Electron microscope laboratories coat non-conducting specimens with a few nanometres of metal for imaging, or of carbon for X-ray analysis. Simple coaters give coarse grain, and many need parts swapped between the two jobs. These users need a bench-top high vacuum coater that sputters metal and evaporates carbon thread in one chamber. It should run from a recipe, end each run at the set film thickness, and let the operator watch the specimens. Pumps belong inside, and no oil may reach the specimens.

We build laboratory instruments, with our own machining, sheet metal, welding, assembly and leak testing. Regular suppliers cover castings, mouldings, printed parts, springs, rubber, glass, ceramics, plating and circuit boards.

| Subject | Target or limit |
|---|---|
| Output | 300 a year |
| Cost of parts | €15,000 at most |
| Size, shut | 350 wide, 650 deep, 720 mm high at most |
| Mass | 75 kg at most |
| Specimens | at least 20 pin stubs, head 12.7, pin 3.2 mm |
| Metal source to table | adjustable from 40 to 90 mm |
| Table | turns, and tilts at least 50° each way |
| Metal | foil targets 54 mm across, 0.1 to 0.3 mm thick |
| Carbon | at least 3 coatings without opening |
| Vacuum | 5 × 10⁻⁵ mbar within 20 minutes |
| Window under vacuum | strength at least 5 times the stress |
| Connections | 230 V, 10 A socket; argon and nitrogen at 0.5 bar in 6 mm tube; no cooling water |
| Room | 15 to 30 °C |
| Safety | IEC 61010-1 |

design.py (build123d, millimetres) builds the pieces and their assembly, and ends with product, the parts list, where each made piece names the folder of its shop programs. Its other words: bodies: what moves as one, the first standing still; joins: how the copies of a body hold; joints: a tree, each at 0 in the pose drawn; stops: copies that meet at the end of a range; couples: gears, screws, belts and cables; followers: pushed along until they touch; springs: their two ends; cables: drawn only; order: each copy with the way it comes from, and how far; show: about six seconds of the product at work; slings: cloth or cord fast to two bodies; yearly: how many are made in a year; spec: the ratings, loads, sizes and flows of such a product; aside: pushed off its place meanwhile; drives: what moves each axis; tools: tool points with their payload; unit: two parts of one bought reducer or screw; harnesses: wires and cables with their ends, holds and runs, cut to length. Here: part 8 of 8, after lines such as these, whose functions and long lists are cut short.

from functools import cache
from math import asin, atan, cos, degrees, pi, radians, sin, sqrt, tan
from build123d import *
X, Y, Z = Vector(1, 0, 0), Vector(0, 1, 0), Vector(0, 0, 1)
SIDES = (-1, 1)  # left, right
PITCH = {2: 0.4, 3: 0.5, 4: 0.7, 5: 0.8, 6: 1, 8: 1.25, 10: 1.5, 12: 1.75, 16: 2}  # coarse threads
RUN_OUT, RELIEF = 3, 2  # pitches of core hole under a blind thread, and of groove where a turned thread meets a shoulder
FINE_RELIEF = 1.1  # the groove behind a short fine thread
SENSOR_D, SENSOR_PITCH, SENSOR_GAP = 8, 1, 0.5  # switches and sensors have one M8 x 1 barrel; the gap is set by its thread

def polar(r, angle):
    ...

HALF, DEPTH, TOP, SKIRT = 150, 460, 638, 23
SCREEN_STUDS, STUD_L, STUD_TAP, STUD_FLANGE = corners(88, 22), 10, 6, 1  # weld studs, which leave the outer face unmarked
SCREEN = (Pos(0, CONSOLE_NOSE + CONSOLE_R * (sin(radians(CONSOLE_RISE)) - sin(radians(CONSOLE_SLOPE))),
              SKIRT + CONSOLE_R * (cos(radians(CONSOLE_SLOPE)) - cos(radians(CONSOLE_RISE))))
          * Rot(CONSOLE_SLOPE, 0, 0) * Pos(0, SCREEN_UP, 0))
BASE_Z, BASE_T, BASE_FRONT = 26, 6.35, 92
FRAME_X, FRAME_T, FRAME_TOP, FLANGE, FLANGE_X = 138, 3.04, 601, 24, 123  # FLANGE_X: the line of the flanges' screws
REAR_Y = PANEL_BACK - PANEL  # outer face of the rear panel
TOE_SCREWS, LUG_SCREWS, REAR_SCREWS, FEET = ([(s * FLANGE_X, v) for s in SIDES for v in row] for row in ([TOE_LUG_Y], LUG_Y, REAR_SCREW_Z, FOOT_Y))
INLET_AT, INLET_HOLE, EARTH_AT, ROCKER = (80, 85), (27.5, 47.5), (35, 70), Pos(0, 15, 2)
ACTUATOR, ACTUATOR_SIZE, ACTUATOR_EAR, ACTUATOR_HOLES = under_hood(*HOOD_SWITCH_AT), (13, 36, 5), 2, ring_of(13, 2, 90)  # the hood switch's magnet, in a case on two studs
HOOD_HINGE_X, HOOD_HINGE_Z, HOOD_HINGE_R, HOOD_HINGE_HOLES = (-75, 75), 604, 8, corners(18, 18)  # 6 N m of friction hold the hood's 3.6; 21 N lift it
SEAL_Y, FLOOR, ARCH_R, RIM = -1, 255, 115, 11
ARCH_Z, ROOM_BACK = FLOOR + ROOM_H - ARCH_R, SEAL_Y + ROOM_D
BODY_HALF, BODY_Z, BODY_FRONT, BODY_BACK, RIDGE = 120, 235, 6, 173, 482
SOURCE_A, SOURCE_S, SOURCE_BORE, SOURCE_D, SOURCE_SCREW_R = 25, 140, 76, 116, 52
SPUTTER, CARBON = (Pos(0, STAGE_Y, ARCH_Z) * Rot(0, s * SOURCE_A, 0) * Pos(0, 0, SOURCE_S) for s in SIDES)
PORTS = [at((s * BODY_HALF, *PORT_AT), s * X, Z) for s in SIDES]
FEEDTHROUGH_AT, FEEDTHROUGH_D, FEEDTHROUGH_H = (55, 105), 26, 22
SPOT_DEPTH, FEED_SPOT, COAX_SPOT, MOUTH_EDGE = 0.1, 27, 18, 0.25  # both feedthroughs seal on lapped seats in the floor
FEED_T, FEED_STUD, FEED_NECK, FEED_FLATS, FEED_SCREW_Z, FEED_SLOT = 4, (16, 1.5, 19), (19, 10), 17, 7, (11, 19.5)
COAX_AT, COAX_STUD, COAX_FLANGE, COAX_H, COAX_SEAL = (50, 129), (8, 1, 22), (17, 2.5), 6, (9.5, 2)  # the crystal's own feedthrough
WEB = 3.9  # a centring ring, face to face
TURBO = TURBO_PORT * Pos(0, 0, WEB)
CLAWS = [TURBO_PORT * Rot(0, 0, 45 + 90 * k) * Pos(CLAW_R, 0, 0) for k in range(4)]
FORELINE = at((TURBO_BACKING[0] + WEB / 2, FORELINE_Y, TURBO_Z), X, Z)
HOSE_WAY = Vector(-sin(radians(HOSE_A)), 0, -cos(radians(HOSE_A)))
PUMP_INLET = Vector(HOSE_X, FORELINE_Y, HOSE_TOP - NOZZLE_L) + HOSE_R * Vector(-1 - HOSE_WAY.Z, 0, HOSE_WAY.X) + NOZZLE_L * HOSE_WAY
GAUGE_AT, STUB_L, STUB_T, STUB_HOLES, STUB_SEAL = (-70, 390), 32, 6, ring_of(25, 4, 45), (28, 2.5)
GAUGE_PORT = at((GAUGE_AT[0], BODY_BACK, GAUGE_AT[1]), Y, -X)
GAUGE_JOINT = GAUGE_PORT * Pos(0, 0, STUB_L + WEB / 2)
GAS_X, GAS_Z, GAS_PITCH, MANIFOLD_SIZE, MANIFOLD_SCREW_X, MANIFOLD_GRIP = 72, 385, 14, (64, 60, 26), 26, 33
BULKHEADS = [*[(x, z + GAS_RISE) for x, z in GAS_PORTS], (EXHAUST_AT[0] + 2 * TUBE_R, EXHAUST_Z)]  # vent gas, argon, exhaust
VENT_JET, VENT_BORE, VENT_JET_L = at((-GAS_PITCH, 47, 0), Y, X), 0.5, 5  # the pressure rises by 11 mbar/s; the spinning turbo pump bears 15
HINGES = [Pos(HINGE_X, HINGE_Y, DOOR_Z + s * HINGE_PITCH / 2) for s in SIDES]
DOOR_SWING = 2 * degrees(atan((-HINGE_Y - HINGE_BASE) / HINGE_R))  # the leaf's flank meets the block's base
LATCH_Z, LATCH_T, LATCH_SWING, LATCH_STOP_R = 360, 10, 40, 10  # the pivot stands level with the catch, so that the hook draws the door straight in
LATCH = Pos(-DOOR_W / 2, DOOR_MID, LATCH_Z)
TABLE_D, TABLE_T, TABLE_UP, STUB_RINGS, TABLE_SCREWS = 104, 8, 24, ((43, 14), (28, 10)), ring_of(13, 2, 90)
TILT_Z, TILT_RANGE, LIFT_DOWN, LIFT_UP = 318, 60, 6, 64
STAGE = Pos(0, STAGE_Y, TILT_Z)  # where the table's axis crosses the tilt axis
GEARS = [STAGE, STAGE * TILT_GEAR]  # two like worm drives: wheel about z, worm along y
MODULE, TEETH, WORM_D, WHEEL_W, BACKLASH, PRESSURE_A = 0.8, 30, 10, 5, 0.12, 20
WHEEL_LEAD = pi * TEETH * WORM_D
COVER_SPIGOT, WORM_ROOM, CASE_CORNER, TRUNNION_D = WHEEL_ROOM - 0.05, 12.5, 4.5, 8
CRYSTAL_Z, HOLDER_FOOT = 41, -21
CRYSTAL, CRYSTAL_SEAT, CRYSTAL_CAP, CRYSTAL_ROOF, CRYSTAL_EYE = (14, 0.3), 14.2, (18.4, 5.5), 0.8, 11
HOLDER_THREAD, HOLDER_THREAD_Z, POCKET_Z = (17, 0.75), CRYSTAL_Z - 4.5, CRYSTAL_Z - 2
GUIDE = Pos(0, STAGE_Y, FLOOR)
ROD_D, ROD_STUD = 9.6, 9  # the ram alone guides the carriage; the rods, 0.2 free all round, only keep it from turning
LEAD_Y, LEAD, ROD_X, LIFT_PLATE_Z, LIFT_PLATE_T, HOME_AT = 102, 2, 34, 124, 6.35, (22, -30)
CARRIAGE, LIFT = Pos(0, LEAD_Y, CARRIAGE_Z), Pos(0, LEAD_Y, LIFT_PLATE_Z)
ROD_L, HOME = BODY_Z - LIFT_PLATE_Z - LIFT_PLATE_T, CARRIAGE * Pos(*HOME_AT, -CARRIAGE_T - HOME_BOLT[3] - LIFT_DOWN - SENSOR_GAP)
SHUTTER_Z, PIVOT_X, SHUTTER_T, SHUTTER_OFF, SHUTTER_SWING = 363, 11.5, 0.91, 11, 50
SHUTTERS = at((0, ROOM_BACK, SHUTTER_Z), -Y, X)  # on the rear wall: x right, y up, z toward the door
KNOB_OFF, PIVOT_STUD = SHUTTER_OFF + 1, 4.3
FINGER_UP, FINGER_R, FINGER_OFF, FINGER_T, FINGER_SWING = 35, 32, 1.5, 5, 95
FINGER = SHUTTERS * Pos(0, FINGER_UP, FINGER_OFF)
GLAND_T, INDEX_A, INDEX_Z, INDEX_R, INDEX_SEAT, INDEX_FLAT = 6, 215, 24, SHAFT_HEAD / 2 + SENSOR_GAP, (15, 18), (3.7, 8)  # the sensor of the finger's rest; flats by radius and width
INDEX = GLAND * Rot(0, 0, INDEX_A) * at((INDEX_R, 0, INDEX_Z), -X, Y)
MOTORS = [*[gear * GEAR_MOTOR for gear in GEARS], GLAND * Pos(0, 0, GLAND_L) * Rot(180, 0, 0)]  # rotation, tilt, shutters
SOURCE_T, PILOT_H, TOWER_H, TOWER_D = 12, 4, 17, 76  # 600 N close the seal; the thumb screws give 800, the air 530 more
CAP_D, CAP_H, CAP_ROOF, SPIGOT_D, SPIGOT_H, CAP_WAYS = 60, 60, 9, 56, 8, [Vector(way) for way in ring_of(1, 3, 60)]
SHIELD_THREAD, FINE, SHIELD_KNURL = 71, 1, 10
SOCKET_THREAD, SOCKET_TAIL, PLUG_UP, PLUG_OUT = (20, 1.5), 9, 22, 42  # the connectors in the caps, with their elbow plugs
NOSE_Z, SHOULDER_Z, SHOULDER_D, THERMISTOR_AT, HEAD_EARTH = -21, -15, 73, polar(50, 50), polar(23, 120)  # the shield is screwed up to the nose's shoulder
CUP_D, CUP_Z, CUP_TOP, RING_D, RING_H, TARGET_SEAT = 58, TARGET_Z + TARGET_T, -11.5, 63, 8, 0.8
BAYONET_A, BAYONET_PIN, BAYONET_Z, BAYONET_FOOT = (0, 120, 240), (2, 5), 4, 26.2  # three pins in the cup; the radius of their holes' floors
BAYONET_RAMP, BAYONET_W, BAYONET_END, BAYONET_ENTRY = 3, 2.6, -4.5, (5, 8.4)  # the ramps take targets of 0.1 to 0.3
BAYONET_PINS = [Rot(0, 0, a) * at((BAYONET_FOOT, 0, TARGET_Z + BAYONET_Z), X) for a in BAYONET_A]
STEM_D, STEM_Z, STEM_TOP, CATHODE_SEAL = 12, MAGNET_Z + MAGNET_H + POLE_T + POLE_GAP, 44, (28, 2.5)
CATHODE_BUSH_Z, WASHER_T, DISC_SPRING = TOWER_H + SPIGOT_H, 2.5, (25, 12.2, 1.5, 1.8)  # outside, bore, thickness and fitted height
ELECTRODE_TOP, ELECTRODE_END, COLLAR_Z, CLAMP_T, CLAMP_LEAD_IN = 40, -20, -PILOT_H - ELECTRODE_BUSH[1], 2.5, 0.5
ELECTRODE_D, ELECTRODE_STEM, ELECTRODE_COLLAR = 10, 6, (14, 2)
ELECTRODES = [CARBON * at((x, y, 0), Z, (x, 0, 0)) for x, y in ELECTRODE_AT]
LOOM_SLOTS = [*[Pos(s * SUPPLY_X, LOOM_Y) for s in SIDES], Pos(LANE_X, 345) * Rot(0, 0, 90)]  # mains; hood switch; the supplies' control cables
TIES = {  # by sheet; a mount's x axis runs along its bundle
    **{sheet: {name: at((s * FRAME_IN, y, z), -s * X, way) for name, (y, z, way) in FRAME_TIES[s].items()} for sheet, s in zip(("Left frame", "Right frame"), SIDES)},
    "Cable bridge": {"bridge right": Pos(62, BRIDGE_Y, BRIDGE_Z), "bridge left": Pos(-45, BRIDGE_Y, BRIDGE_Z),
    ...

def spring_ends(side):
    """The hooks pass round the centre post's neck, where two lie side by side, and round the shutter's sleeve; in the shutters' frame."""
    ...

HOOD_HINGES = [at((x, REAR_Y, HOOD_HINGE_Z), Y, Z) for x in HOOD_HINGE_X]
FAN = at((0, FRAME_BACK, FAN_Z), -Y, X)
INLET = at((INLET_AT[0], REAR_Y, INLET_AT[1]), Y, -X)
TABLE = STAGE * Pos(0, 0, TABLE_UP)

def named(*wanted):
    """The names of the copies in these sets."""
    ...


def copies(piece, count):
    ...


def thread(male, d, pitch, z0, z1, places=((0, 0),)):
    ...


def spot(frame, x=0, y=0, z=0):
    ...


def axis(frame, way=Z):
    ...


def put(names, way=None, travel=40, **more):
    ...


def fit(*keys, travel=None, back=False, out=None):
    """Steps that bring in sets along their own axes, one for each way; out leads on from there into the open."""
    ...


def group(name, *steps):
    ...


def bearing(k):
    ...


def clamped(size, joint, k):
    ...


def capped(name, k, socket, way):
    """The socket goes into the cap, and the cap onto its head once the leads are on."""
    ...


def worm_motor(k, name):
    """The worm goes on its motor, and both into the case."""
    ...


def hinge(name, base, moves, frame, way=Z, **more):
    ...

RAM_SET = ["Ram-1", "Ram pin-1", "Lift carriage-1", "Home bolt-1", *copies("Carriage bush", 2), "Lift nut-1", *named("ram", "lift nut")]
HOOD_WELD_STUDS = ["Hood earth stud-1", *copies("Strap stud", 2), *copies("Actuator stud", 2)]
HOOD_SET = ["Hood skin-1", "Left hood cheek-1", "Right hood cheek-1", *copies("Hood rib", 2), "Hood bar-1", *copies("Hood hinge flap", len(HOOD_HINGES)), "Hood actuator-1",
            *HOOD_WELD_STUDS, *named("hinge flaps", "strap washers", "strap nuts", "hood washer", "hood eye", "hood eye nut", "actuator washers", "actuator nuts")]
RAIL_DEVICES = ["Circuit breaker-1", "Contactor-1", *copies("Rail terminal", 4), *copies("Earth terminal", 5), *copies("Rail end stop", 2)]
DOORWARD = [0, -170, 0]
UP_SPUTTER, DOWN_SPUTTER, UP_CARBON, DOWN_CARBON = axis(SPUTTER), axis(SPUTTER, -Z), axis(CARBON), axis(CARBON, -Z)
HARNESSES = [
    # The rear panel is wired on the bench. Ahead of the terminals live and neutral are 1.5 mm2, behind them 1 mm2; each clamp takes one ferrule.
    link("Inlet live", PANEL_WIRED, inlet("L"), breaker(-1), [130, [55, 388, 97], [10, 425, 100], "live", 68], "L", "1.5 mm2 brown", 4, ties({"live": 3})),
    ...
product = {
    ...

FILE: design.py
    "bodies": {
        "frame": ["Base plate-1", "Chamber-1"],
        "door": ["Door frame-1", "Door glass-1", *copies("Hinge leaf", 2), *named("hinge leaves"), "Latch pivot-1", "Latch washer-1", "Latch stop pin-1"],
        "latch": ["Latch lever-1", "Interlock magnet-1"],
        "hood": HOOD_SET,
        "ram": [*RAM_SET, "Stage yoke-1", "Tilt case-1", "Tilt cover-1", "Tilt motor-1",
                "Bearing outer ring-3", "Bearing outer ring-4", *named("yoke", "tilt case", "tilt cover", "motor 2", "yoke clamp", "yoke clamp screw", "case clamp", "case clamp screw")],
        "head": ["Spindle case-1", "Spindle cover-1", "Trunnion-1", "Worm wheel-2", "Rotation motor-1", "Bearing inner ring-3", "Bearing inner ring-4",
                 "Bearing outer ring-1", "Bearing outer ring-2", "Crystal holder-1", "Crystal sleeve-1", "Contact plate-1", "Crystal spring-1", "Crystal contact-1", "Crystal-1", "Crystal cap-1",
                 "Crystal retainer-1", "Signal socket-1", "Signal tube-1", "Coaxial jack-1", "Coaxial plug-1", "Tilt stop pin-1", "Lead clamp-1",
                 *named("spindle cover", "motor 1", "wheel 2", "lead clamp", "head clamp", "head clamp screw", "socket", "holder")],
        "table": ["Table-1", "Spindle-1", "Worm wheel-1", "Bearing inner ring-1", "Bearing inner ring-2", *copies("Specimen stub", 3), *named("table", "wheel 1")],
        "rotation worm": ["Worm-1", "Rotation motor shaft-1", *named("motor shaft 1")],
        "tilt worm": ["Worm-2", "Tilt motor shaft-1", *named("motor shaft 2")],
        "lift screw": ["Lift screw-1"],
        "finger": ["Shutter finger-1", "Finger pin-1", "Shutter shaft-1", "Shutter motor shaft-1", *named("finger", "motor shaft 3", "shaft seals")],
        "left shutter": ["Left shutter-1", "Shutter hub-1", "Hook sleeve-1", *named("sleeve 1", "sleeve nut 1")],
        "right shutter": ["Right shutter-1", "Shutter hub-2", "Hook sleeve-2", *named("sleeve 2", "sleeve nut 2")],
        "turbo rotor": ["Turbo pump rotor-1"],
        "fan rotor": ["Fan rotor-1"],
        "rocker": ["Mains rocker-1"],
    },
    "joins": [
        # Covers are TIG welded from inside, ground flush and painted.
        *[[f"{side} {cheek}-1", skin, "weld"] for side in ("Left", "Right")
          for cheek, skin in (("cheek", "Front panel-1"), ("hood cheek", "Hood skin-1"), ("console cheek", "Console skin-1"))],
        *[[f"Cover lug-{k}", "Left cheek-1" if k < 3 else "Right cheek-1", "weld"] for k in range(1, 5)],
        ["Toe lug-1", "Left cheek-1", "weld"], ["Toe lug-2", "Right cheek-1", "weld"], *[[rib, piece, "weld"] for rib in copies("Hood rib", 2) for piece in ("Hood skin-1", "Hood bar-1")],
        ["Console bar-1", "Left console cheek-1", "weld"], ["Console bar-2", "Right console cheek-1", "weld"],
        *[[stud, "Console skin-1", "weld"] for stud in copies("Screen stud", len(SCREEN_STUDS))],
        *[[stud, "Hood skin-1", "weld"] for stud in HOOD_WELD_STUDS],
        ["Shutter hub-1", "Left shutter-1", "weld"], ["Shutter hub-2", "Right shutter-1", "weld"],
        ["Door glass-1", "Door frame-1", "glue"], ["Hood rest-1", "Deck-1", "glue"], ["Door cushion-1", "Chamber-1", "glue"],
        ["Interlock magnet-1", "Latch lever-1", "glue"],
        *[[nut, "Saddle-1", "press"] for nut in named("saddle nuts")], *[[nut, "Supply shelf-1", "press"] for nut in named("shelf nuts")],
        *[[nut, f"{side.capitalize()} frame-1", "press"] for side in ("left", "right") for nut in named(f"{side} frame nuts")],
        *[[nut, "Cable bridge-1", "press"] for nut in named("bridge nuts")], *[[mount, f"{sheet}-1", "press"] for sheet in TIES for mount in named(f"{sheet} ties")],
        *[[f"{piece}-{k}", seat.format(k), "press"] for k in (1, 2) for piece, seat in
          (("Hinge pin", "Hinge block-{}"), ("Ram bush", "Ram guide-1"), ("Carriage bush", "Lift carriage-1"), ("Shutter pivot", "Shutter bracket-1"))],
        ["Latch stop pin-1", "Door frame-1", "press"], ["Shutter stop pin-1", "Shutter bracket-1", "press"], ["Finger pin-1", "Shutter finger-1", "press"],
        ["Ram pin-1", "Ram-1", "press"], *[[pin, "Chamber-1", "press"] for pin in named("post pins")],
        ["Splinter screen-1", "Turbo pump case-1", "press"],  # its sprung rim grips the inlet
        ["Trunnion-1", "Spindle case-1", "press"], ["Tilt stop pin-1", "Spindle case-1", "press"], *[[pin, "Cathode cup-1", "press"] for pin in copies("Bayonet pin", len(BAYONET_A))],
        *[[f"Bearing inner ring-{k}", "Spindle-1" if k < 3 else "Trunnion-1", "press"] for k in range(1, 5)],
        ["Ring magnet-1", "Pole plate-1", "magnet"], ["Centre magnet-1", "Pole plate-1", "magnet"],
        *[[stub, "Table-1", "rests"] for stub in copies("Specimen stub", 3)],
        *[[f"Clamp {size} {half} half-1", flange, "clamp"] for half in ("bolt", "nut")
          for size, flange in (("KF25", "Gauge stub-1"), ("KF25", "Vacuum gauge-1"), ("KF16", "Turbo pump foot-1"), ("KF16", "Foreline elbow-1"))],
        *[[clip, "Foreline hose-1", "clamp"] for clip in copies("Hose clip", 2)],
        ["Mains inlet-1", "Rear panel-1", "snap"], ["USB socket-1", "Console skin-1", "snap"], ["Door seal-1", "Chamber-1", "snap"],
        *[[grommet, "Supply shelf-1", "snap"] for grommet in copies("Oval grommet", len(LOOM_SLOTS))], ["Deck grommet-1", "Deck-1", "snap"],
        *[[device, "Mounting rail-1", "snap"] for device in RAIL_DEVICES], ["Duct lid-1", "Wiring duct-1", "snap"],
        *[[f"Terminal bridge-{(k + 1) // 2}", f"Rail terminal-{k}", "press"] for k in range(1, 5)],  # sprung plug-in contacts
    ],
    "joints": [
        hinge("door", "frame", "door", HINGES[0], range=[0, round(DOOR_SWING, 1)], after={"latch": LATCH_SWING}),
        hinge("latch", "door", "latch", LATCH, -X, range=[0, LATCH_SWING], holds_by=["Latch washer-1", "Latch lever-1"]),
        hinge("hood", "frame", "hood", HOOD_HINGES[0] * Pos(0, 0, HOOD_HINGE_R), -Y, range=[0, 90], holds_by=["Hood hinge base-1", "Hood hinge flap-1"]),
        {"name": "lift", "type": "slide", "on": "frame", "moves": "ram", "at": spot(GUIDE), "axis": [0, 0, 1], "range": [-LIFT_DOWN, LIFT_UP]},
        hinge("tilt", "ram", "head", GEARS[1], range=[-TILT_RANGE, TILT_RANGE]),
        hinge("rotation", "head", "table", GEARS[0]),
        hinge("lift screw", "frame", "lift screw", LIFT),
        hinge("tilt worm", "ram", "tilt worm", MOTORS[1]),
        hinge("rotation worm", "head", "rotation worm", MOTORS[0]),
        hinge("shutter drive", "frame", "finger", FINGER, range=[-FINGER_SWING, FINGER_SWING]),
        hinge("sputter shutter", "frame", "left shutter", SHUTTERS * Pos(-PIVOT_X, 0, SHUTTER_OFF), range=[0, SHUTTER_SWING]),
        hinge("carbon shutter", "frame", "right shutter", SHUTTERS * Pos(PIVOT_X, 0, SHUTTER_OFF), -Z, range=[0, SHUTTER_SWING]),
        hinge("turbo", "frame", "turbo rotor", TURBO),
        hinge("fan", "frame", "fan rotor", FAN),
        hinge("mains switch", "frame", "rocker", INLET * ROCKER, Y, range=[0, 16], holds_by=["Mains inlet-1", "Mains rocker-1"]),
    ],
    "stops": [
        {"joint": "door", "at": 0, "between": ["Door glass-1", "Door cushion-1"]},
        {"joint": "door", "at": round(DOOR_SWING, 1), "between": ["Hinge leaf-1", "Hinge block-1"]},
        {"joint": "latch", "at": 0, "between": ["Latch lever-1", "Latch stop pin-1"]},
        {"joint": "latch", "at": LATCH_SWING, "between": ["Latch lever-1", "Latch stop pin-1"]},
        {"joint": "hood", "at": 0, "between": ["Hood skin-1", "Hood rest-1"]},
        {"joint": "lift", "at": -LIFT_DOWN, "between": ["Stage yoke-1", "Ram bush-1"]},
        {"joint": "lift", "at": LIFT_UP, "between": ["Lift carriage-1", "Ram bush-2"]},
        *[{"joint": "tilt", "at": s * TILT_RANGE, "between": ["Tilt stop pin-1", "Tilt case-1"]} for s in SIDES],
    ],
    "slings": [[strap, "frame", "hood"] for strap in copies("Check strap", 2)],
    "couples": [
        {"follows": "lift screw", "drive": "lift", "ratio": -360 / LEAD, "between": ["Lift screw-1", "Lift nut-1"], "unit": True},
        {"follows": "rotation worm", "drive": "rotation", "ratio": -TEETH, "between": ["Worm-1", "Worm wheel-1"]},
        {"follows": "tilt worm", "drive": "tilt", "ratio": -TEETH, "between": ["Worm-2", "Worm wheel-2"]},
    ],
    "followers": [
        {"joint": "sputter shutter", "between": ["Left shutter-1", "Finger pin-1"], "toward": -1},
        {"joint": "carbon shutter", "between": ["Right shutter-1", "Finger pin-1"], "toward": -1},
    ],
    "springs": [{"copy": f"Shutter spring-{k}", "from": ["frame", spot(SHUTTERS, *spring_ends(s)[0])], "to": [body, spot(SHUTTERS, *spring_ends(s)[1])]}
                for k, s, body in ((1, -1, "left shutter"), (2, 1, "right shutter"))],
    # Worm drives: 0.02 N m x 30 x 0.35 efficiency in PFPE grease (friction 0.14); 150 rpm / 30 tilts, 900 rpm / 30 turns the table.
    # Clear of the shutters, the controller ends the lift at 58 with the table facing the metal target, else at 48, less what a specimen stands above its stub's head.
    "drives": [
        {"joint": "lift", "by": ["Lift motor-1", "Lift screw-1"], "rated": 120, "peak": 160, "speed": 10, "brake": False},
        {"joint": "tilt", "by": ["Tilt motor-1", "Tilt motor shaft-1"], "rated": 0.21, "peak": 0.4, "speed": 30, "brake": False},
        {"joint": "rotation", "by": ["Rotation motor-1", "Rotation motor shaft-1"], "rated": 0.21, "peak": 0.4, "speed": 180, "brake": False},
        {"joint": "shutter drive", "by": ["Shutter motor-1", "Shutter motor shaft-1"], "rated": 0.4, "peak": 0.6, "speed": 180, "brake": False},
        {"joint": "turbo", "by": ["Turbo pump foot-1", "Turbo pump rotor-1"], "rated": 0.008, "peak": 0.011, "speed": 540000, "brake": False},
        {"joint": "fan", "by": ["Fan frame-1", "Fan rotor-1"], "rated": 0.004, "peak": 0.008, "speed": 16000, "brake": False},
    ],
    "tools": [{"on": "Table-1", "at": spot(TABLE, z=TABLE_T), "payload_kg": 0.15}],
    "harnesses": HARNESSES,
    # The carbon thread: four like spans, crushed flat where they enter the jaws.
    "cables": [{"d": 0.6, "finish": "black", "through": [["frame", point, list(Vector(b) - Vector(a))] for point in (a, b)]}
               for a, b in [[spot(electrode, CLAMP_LEAD_IN - ELECTRODE_D / 2, 0, ELECTRODE_END - 0.1) for electrode in pair] for pair in zip(ELECTRODES, ELECTRODES[1:])]],
    # Latch pivot, the catch bolt's set screw, home bolt and the pump mounts' studs go in with threadlocker; none is used in the vacuum.
    # Worms, wheels, bearings, sliding seals, the heads' thumb screws and the latch's hook get PFPE vacuum grease.
    # The catch bolt is set last, with the chamber pumped down: it is turned until its pin stands 0.7 off the hook.
    "order": [
        put("Base plate-1"),
        *[step for k, nut in enumerate(named("foot nuts"), 1) for step in (group(f"foot {k}", put(f"Foot-{k}"), put(nut, Z, 25)), put(f"@foot {k}", -Z, 20))],
        put(copies("Pump mount", 4), Z, 12), put("Diaphragm pump-1", Z), *fit("pump washers", "pump"), put("Exhaust elbow-1", Y, 12),
        group("left frame", put("Left frame-1"), *fit("left frame nuts", "Left frame ties", travel=8), put("Low voltage supply-1", X), *fit("low supply"),
              group("bridge", put("Cable bridge-1"), *fit("bridge nuts", "Cable bridge ties", travel=8)), put("@bridge", X), *fit("left bridge")),
        group("right frame", put("Right frame-1"), *fit("right frame nuts", "Right frame ties", travel=8), *fit("standoff screws", "standoffs"), put(["Controller board-1", "Oscillator board-1"], -X),
              *fit("boards")),
        put("@left frame", path=[[0, 0, 10], [-60, 0, 0]]), put("@right frame", path=[[0, 0, 10], [60, 0, 0]]), *fit("frames", travel=16), *fit("right bridge"),
        group("saddle", put("Saddle-1"), *fit("saddle nuts")), put("@saddle", -Y, 160), *fit("saddle"),
        group("shelf", put("Supply shelf-1"), *fit("shelf nuts"), *fit("Supply shelf ties", travel=8), put(copies("Oval grommet", len(LOOM_SLOTS)), Z, 10),
              *fit("pulser standoff screws", "pulser standoffs"), put("Pulse board-1", Y), *fit("pulser"), put(["Sputter supply-1", "Thread supply-1"], Z, 160), *fit("supplies"),
              put(["High voltage cable gland-1", "Thread cable gland-1"], Y, 12), *fit("cable gland nuts")),
        put("@shelf", -Y, 320), *fit("shelf"),

        group("chamber", put("Chamber-1"), put(["Door seal-1", "Door cushion-1"], -Y, 10), *fit("roof inserts", "sputter seal", "carbon seal"),
              *fit("post pins", travel=12), put("Latch post-1", -X), put("Hinge post-1", X), *fit("posts"), put("Interlock switch-1", Y, 30), *fit("door switch nut"),
              *[step for k, (port, seal) in enumerate(zip(PORTS, named("blank seals")), 1)
                for step in (group(f"blank {k}", put(f"Port blank-{k}"), put(seal, axis(port, -Z), 8)), put(f"@blank {k}", axis(port)))], *fit("blanks"),
              put("Light guide washer-1", Z), *fit("lamp seal"), put("Light guide-1", Z), put("Lamp holder-1", Z), *fit("lamp holder"), put("Chamber lamp-1", Z),
              *fit("gland seal"), put("Shutter gland-1", Y), *fit("gland"),
              group("shutter drive", put(["Shutter motor-1", "Shutter motor shaft-1"]), put("Shutter shaft-1", -Y, 25), *fit("motor shaft 3"),
                    *[put(seal, -Y, 45) for seal in named("shaft seals")[::-1]]),
              put("@shutter drive", Y, 75), *fit("motor 3"),
              *fit("gauge stub seal"), put("Gauge stub-1", Y), *fit("gauge stub"),
              put(["Centring ring ISO63-1", "Centring seal ISO63-1"], Y), put("Outer ring ISO63-1", Y),
              group("turbo pump", put(["Turbo pump case-1", "Turbo pump foot-1", "Turbo pump rotor-1"]), put("Splinter screen-1", -Y, 15)), put("@turbo pump", Y),
              *[put(f"Claw-{k}", path=[[0, 4, 0], [8 * v for v in axis(claw, X)]]) for k, claw in enumerate(CLAWS, 1)],
              *[put(f"Claw bolt-{k}", path=[[0, 37, 0], [80 * axis(claw, X)[0], 0, -10]]) for k, claw in enumerate(CLAWS, 1)],
              group("manifold", put("Gas manifold-1"), *fit("valve seals"), put(copies("Solenoid valve", 2), Z), put(["Metering valve-1", "Relief valve-1"], -Z), *fit("upper valves", "lower valve"),
                    put("Vent jet-1", Y, 22), put(copies("Gas fitting", 2), Y, 12), *fit("manifold seals", back=True)),
              put("@manifold", Y), *fit("manifold"),
              put(["Centring ring KF25-1", "Centring seal KF25-1"], Y), put("Vacuum gauge-1", Y), *clamped("KF25", GAUGE_JOINT, 1),
              put("Index sensor-1", axis(INDEX, -Z), 15), *fit("index sensor nut", travel=35),
              put(["Centring ring KF16-1", "Centring seal KF16-1"], X), put("Foreline elbow-1", X), *clamped("KF16", FORELINE, 2),
              *fit("vacuum switch seal"), put("Vacuum switch-1", Y, 12)),
        put("@chamber", -Y, 320), *fit("chamber"),
        put("Foreline hose-1", in_place="threaded"), put(copies("Hose clip", 2), along="Foreline hose-1"),  # the hose is bent and pushed onto its nozzles with the clips on it

        put(copies("Liner spacer", 2), -Y, 160), put("Rear liner-1", -Y, 160), *fit("rear liner"),
        put(copies("Baffle spacer", 2), -Y, 160), put("Pump baffle-1", -Y, 160), *fit("baffle"),
        put("Roof liner-1", path=[[0, 0, -3], DOORWARD]), *fit("roof liner"), put("Liner screw-1", path=[[0, 0, -12], DOORWARD]),
        group("finger", put("Shutter finger-1"), put("Finger pin-1", -Y, 15)), put("@finger", -Y, 160), *fit("finger"),
        group("bracket", put("Shutter bracket-1"), put([*copies("Shutter pivot", 2), "Shutter stop pin-1"], -Y, 12)), put("@bracket", -Y, 160), *fit("bracket"),
        *[step for k, side in ((1, "Left"), (2, "Right")) for step in
          (group(f"shutter {k}", put(f"{side} shutter-1"), put(f"Shutter hub-{k}", Y, 10), put(f"Hook sleeve-{k}", -Y, 10), *fit(f"sleeve {k}", f"sleeve nut {k}")),
           put(f"@shutter {k}", -Y, 160))],
        put(copies("Shutter knob", 2), -Y, 15), *[put(name, -Y, 15) for name in copies("Shutter spring", 2)],

        group("guide", put("Ram guide-1"), put(named("ram seals")[0], Z, 25), put(named("ram seals")[1], -Z, 25), put("Ram bush-1", Z, 15), put("Ram bush-2", -Z, 15),
              *fit("guide seal", travel=45, back=True)),
        put("@guide", path=[[0, 0, 42], DOORWARD]), *fit("guide", "feedthrough seal", "coax seal", travel=20, out=DOORWARD),
        *[put(name, path=[[0, 0, 35], DOORWARD]) for name in ("Coaxial feedthrough-1", "Feedthrough body-1")],
        put(copies("Guide rod", 2), -Z, 15),
        group("ram", put("Lift carriage-1"), put(copies("Carriage bush", 2), Z, 15), put("Home bolt-1", -Z, 12),
              group("pinned ram", put("Ram-1"), put("Ram pin-1", -Z, 10)), put("@pinned ram", Z), *fit("ram"), put("Lift nut-1", Z, 15), *fit("lift nut")),
        put("@ram", path=[[0, 0, -70], DOORWARD]),
        group("lift drive", put("Lift plate-1"), put(["Lift motor-1", "Lift screw-1"], -Z, 105), *fit("lift motor"), put("Home sensor-1", -Z, 15), *fit("home sensor nut", travel=35)),
        put("@lift drive", path=[[0, 0, -25], DOORWARD], aside={name: [0, 0, LIFT_UP - 1] for name in RAM_SET}), *fit("lift plate"),
        group("head", put("Spindle case-1"), put(["Trunnion-1", "Tilt stop pin-1"], Y, 15), *worm_motor(1, "Rotation"),
              group("spindle", put("Spindle-1"), put("Spindle cover-1", -Z, 30), put(bearing(2), -Z, 25), put("Worm wheel-1", -Z, 20), *fit("wheel 1"), put(bearing(1), -Z, 10)),
              put("@spindle", Z, 25, lead=WHEEL_LEAD, at=spot(STAGE)), *fit("spindle cover"), put("Lead clamp-1", -Y, 10), *fit("lead clamp", "head clamp", "head clamp screw"),
              put("Signal socket-1", -Z, 12), put("Crystal holder-1", Z, 55), *fit("socket", travel=20), *fit("holder", travel=12),
              put("Coaxial jack-1", -Y, 12), put("Signal tube-1", Z, 70), put("Crystal sleeve-1", Z, 12),
              put("Contact plate-1", Z, 70),  # with its wire, which is then soldered to the jack's pin from below
              put("Crystal spring-1", Z, 12), put("Crystal contact-1", Z, 10), put("Crystal-1", Z, 5), put("Crystal retainer-1", Z, 5), put("Crystal cap-1", Z, 10)),
        group("stage", put("Tilt case-1"), put("Stage yoke-1", -Z), *fit("tilt case"), *worm_motor(2, "Tilt"), put("@head", -Y, 35), put(bearing(3), Y, 25),
              put("Worm wheel-2", Y, 20, lead=WHEEL_LEAD, at=spot(STAGE)), *fit("wheel 2", travel=20),
              put(bearing(4), Y, 10), put("Tilt cover-1", Y, 10), *fit("tilt cover"),
              *fit("yoke clamp", "yoke clamp screw", travel=11, out=[-30, 0, 0]), *fit("case clamp", "case clamp screw")),
        put("@stage", path=[[0, 0, 13], DOORWARD]), *fit("yoke"), put("Coaxial plug-1", -Y, 70),
        *[put(name, path=[[0, 0, 24], DOORWARD]) for name in ("Coaxial elbow plug-1", "Stage plug-1", "Feedthrough cap-1")], *fit("feedthrough cap", travel=80),
        *fit("floor clamp", "floor clamp screw", travel=11, out=[-60, 0, 0]),  # with the stage raised
        put("Liner-1", -Y, 150), *fit("liner", travel=23, out=DOORWARD),
        put("Table-1", path=[[0, 0, 22], DOORWARD]), *fit("table", travel=26, out=DOORWARD), put(copies("Specimen stub", 3), path=[[0, 0, 20], DOORWARD]),

        group("cathode", put("Cathode cup-1"), *[put(f"Bayonet pin-{k}", axis(SPUTTER * pin), 6) for k, pin in enumerate(BAYONET_PINS, 1)],
              put(["Ring magnet-1", "Centre magnet-1"], UP_SPUTTER), put("Pole plate-1", UP_SPUTTER), put("Wave washer-1", UP_SPUTTER), put("Cathode stem-1", UP_SPUTTER), *fit("cup"),
              put(named("stem seal"), UP_SPUTTER, 56), put("Cathode insulator-1", UP_SPUTTER, 56)),
        group("sputter head", put("Sputter flange-1"), *fit("insulator seal", travel=30, back=True), put("Cathode bush-1", UP_SPUTTER), put("@cathode", DOWN_SPUTTER, 72),
              put("Cathode washer-1", UP_SPUTTER), put("Disc spring-1", UP_SPUTTER), *fit("cathode nut", "cathode eye", "cathode eye screw"),
              *fit("head eye", "head washer", "head eye screw"), put("Thermistor-1", UP_SPUTTER),
              put("Target-1", DOWN_SPUTTER), put("Target ring-1", DOWN_SPUTTER, turn={"at": spot(SPUTTER), "axis": DOWN_SPUTTER, "angle": round(degrees(asin(sum(BAYONET_ENTRY) / (CUP_D + 2))), 1)}),
              put("Dark space shield-1", DOWN_SPUTTER), *capped("sputter", 1, "High voltage connector-1", UP_SPUTTER)),
        put("@sputter head", UP_SPUTTER), *fit("sputter head"), put("Thermistor plug-1", UP_SPUTTER, 10),
        group("carbon head", put("Carbon flange-1"), *fit("shield inserts"),
              *[step for k, (seal, insert) in enumerate(zip(named("electrode seals"), named("electrode inserts")), 1) for step in
                (group(f"electrode {k}", put(f"Electrode-{k}"), put(insert, DOWN_CARBON, 10), put(f"Electrode bush-{k}", UP_CARBON, 50), put(seal, UP_CARBON)),
                 put(f"@electrode {k}", DOWN_CARBON, 50), put(f"Electrode bush-{k + len(ELECTRODES)}", UP_CARBON))],
              *fit("electrode washers", "electrode springs", "electrode nuts", "electrode eyes", "electrode eye nuts"),
              put(copies("Shield spacer", 2), DOWN_CARBON), put("Shadow shield-1", DOWN_CARBON), *fit("shield"),
              put(copies("Thread clamp", 5), DOWN_CARBON), *fit("thread clamps"), *capped("carbon", 2, "Thread connector-1", UP_CARBON)),
        put("@carbon head", UP_CARBON), *fit("carbon head"), put(["Loom plug-1", "Coaxial plug-2"], -Z, 15), put("High voltage plug-1", UP_SPUTTER, 10), put("Thread plug-1", UP_CARBON, 10),
        *fit("low clips", "low clip screws", "low clip nuts", "ridge clip", "ridge clip screw"),

        group("rear panel", put("Rear panel-1"), *fit("Rear panel ties", travel=8), put("Backing plate-1", -Y), *fit("backing"), put(["Fan frame-1", "Fan rotor-1"], -Y), *fit("fan", "fan nuts"),
              put("Mounting rail-1", -Y), *fit("rail", "rail nuts", "earth", "inlet washer", "earth nut", "inlet eye", "inlet eye nut", "rail eye", "rail eye nut"),
              *[put(device, -Y, 15) for device in RAIL_DEVICES], put(copies("Terminal bridge", 2), -Y, 20),
              put("Wiring duct-1", -Y), *fit("ducts"), *fit("duct washers", "duct nuts", travel=45),
              put(["Mains inlet-1", "Mains rocker-1"], Y, 45), put(copies("Bulkhead union", len(BULKHEADS)), Y, 25), *fit("bulkhead nuts"), put("Duct lid-1", -Y, 10)),
        *[put(name, Y, 230) for name in copies("Gas hose", 2)], put("Exhaust hose-1", path=[[0, 0, 20], [0, 120, 0]]),
        put("@rear panel", Y, 100),  # the hoses are plugged into it one by one while it stands so far back
        *fit("hanger washers", "hangers"), *fit("chamber washer", "chamber eye", "chamber eye screw", travel=25, out=[-80, 0, 15]),  # through the left frame's window
        group("deck", put("Deck-1"), *fit("Deck ties", travel=8), put(["Hood rest-1", "Deck grommet-1"], Z, 12), put("Interlock switch-2", Z, 45), *fit("upper switch nut", "lower switch nut", travel=30)),
        put("@deck", Z),
        group("front cover", put("Front panel-1"), put("Left cheek-1", -X), put("Right cheek-1", X), put(copies("Cover lug", 4), Z), put(copies("Toe lug", 2), -Z)),
        put("@front cover", -Y, 470), *fit("toes"), put("Port cover-1", -X, 10), put("Port cover-2", X, 10), *fit("port covers"),
        group("console", put("Console skin-1"), put(copies("Screen stud", len(SCREEN_STUDS)), axis(SCREEN, -Z), 15), put("Left console cheek-1", -X), put("Right console cheek-1", X),
              put(copies("Console bar", 2), -Z), put("Touch screen-1", axis(SCREEN, -Z), 15), *fit("screen"), put("USB socket-1", axis(SCREEN), 30),
              put("Console floor-1", -Z), *fit("console")),
        put("@console", -Y, 100), *fit("tongue"),
        group("hood", put("Hood skin-1"), put(copies("Hood rib", 2), -Z), put("Left hood cheek-1", -X), put("Right hood cheek-1", X), put("Hood bar-1", -Z),
              put(HOOD_WELD_STUDS, -Z), put("Hood actuator-1", axis(ACTUATOR)), *fit("actuator washers", "actuator nuts", "hood washer", "hood eye", "hood eye nut"),
              put(copies("Check strap", 2), -Z), *fit("strap washers", "strap nuts", travel=10, out=[0, -30, 0]),
              *[put([f"Hood hinge {part}-{k}" for part in ("base", "pin", "flap")], Y) for k, _ in enumerate(HOOD_HINGES, 1)], *fit("hinge flaps")),
        put("@hood", Z, 160), *fit("hinge bases"),
        put(["Left side panel-1", "Right side panel-1"], Y, 330), *fit("rear washers", "rear"),  # for service they slide out to the rear, with hood, front cover and door in place
        *[{**step, "aside": {name: [0, 0, 160] for name in HOOD_SET}} for step in  # with the hood swung open
          (*[put(name, [-x / FLANGE_X, 0, 0], 20) for name, (x, _) in zip(named("lug shims"), LUG_SCREWS)], *fit("lug washers", "lugs"), *fit("deck washers", "deck", travel=12, out=[0, -30, 0]))],
        put(copies("Hinge block", 2), -Y), *fit("hinge blocks"), put(copies("Hinge pin", 2), Z, 17), put(copies("Hinge washer", 2), Z, 17),
        group("door", put("Door frame-1"), put("Door glass-1", Y), put(copies("Hinge leaf", 2), X), *fit("hinge leaves"), put(["Latch stop pin-1", "Latch washer-1"], -X, 12),
              put("Latch lever-1", -X, 15), put("Interlock magnet-1", Y, 25), put("Latch pivot-1", -X, 22)),
        put("@door", path=[[0, 0, 17], [0, -40, 0]]), put("Catch bolt-1", -X, 25), *fit("catch bolt"),
    ],
    "show": [
        {"move": {"latch": LATCH_SWING}, "seconds": 0.3},
        {"move": {"door": 100, "hood": 70}, "seconds": 1},
        {"move": {"door": 0, "hood": 0}, "seconds": 0.9},
        {"move": {"latch": 0}, "seconds": 0.3},
        {"move": {"lift": 40, "turbo": 720, "fan": 360}, "seconds": 0.6},
        {"move": {"tilt": 45, "shutter drive": -FINGER_SWING, "rotation": 180, "turbo": 1800, "fan": 900}, "seconds": 0.9},
        {"move": {"tilt": -SOURCE_A, "shutter drive": FINGER_SWING, "rotation": 360, "turbo": 3240, "fan": 1620}, "seconds": 1.2},
        {"move": {"rotation": 720, "turbo": 4680, "fan": 2340}, "seconds": 1.1, "steady": True},
        {"move": {"tilt": 0, "shutter drive": 0, "lift": 0}, "seconds": 0.6},
    ],
    "spec": {
        "grams": 65000,
        "size": [2 * HALF, None, TOP], "volts": 230, "watts": 800, "mbar": 2e-6, "range_c": [15, 30],
        "vacuum": ["Chamber-1", "Door glass-1", "Port blank-1", "Port blank-2", "Sputter flange-1", "Carbon flange-1", "Ram guide-1", "Shutter gland-1", "Gauge stub-1"],
        "meets": ["Ar plasma"],
        "loads": [{"in": "Chamber-1", "bar": -1}],
        "mates": [["Gauge stub-1", "KF25 flange", spot(GAUGE_PORT, z=STUB_L), [0, 1, 0]],
                  ["Turbo pump case-1", "ISO-K63 flange", spot(TURBO), [0, -1, 0]],
                  ["Turbo pump foot-1", "KF16 flange", spot(FORELINE, z=-WEB / 2), [1, 0, 0]],
                  ["Crystal holder-1", "crystal seat", spot(STAGE, z=CRYSTAL_Z), [0, 0, -1]]],  # the spring presses the crystal up against the retainer
        "flows": [*[{"of": gas, "bar": 0.5, "in": [x, REAR_Y + 10, z], "out": [x, ROOM_BACK + 3, GAS_Z], "bore": d} for gas, d, (x, z) in zip(("nitrogen", "argon"), (VENT_BORE, 2), BULKHEADS)],
                  {"of": "air", "bar": -1, "in": spot(FORELINE, z=-15), "out": spot(Pos(PUMP_INLET + 5 * HOSE_WAY)), "bore": 7}],
    },
}

# Threads by which two made pieces screw together, and those that a nut locks.
for piece, threads in {
    "Base plate": thread(False, 8, 1.25, 0, BASE_T, FEET),
    "Lift plate": thread(False, SENSOR_D, SENSOR_PITCH, 0, LIFT_PLATE_T, [HOME_AT]),
    "Chamber": thread(False, 6, 1, BODY_Z, BODY_Z + 12, [(s * ROD_X, LEAD_Y) for s in SIDES]) + thread(False, *FEED_STUD[:2], BODY_Z, FLOOR - SPOT_DEPTH, [FEEDTHROUGH_AT])
               + thread(False, *COAX_STUD[:2], BODY_Z, FLOOR - SPOT_DEPTH, [COAX_AT]),
    "Guide rod": thread(True, 6, 1, ROD_L + RELIEF, ROD_L + ROD_STUD),
    "Crystal holder": thread(True, *HOLDER_THREAD, HOLDER_THREAD_Z, CRYSTAL_Z),
    "Crystal cap": thread(False, *HOLDER_THREAD, -CRYSTAL_CAP[1], -FINE_RELIEF),
    "Shutter pivot": thread(True, 4, PITCH[4], KNOB_OFF + FINE_RELIEF, KNOB_OFF + PIVOT_STUD),
    "Shutter knob": thread(False, 4, PITCH[4], 0, PIVOT_STUD + FINE_RELIEF),
    "Shutter gland": [{"male": False, "d": SENSOR_D, "pitch": SENSOR_PITCH, "from": [*polar(WORM_ROOM / 2, INDEX_A), INDEX_Z], "to": [*polar(INDEX_SEAT[0], INDEX_A), INDEX_Z]}],
    "Sputter flange": thread(True, SHIELD_THREAD, FINE, NOSE_Z, SHOULDER_Z - RELIEF),
    "Source cap": thread(False, *SOCKET_THREAD, CAP_H - CAP_ROOF, CAP_H),
    "Dark space shield": thread(False, SHIELD_THREAD, FINE, NOSE_Z, SHOULDER_Z),
    "Cathode stem": thread(True, STEM_D, PITCH[STEM_D], CATHODE_BUSH_Z + 4, STEM_TOP),
    "Electrode": thread(True, ELECTRODE_STEM, PITCH[ELECTRODE_STEM], SOURCE_T + SPIGOT_H, ELECTRODE_TOP),
}.items():
    product["pieces"][piece]["threads"] = threads
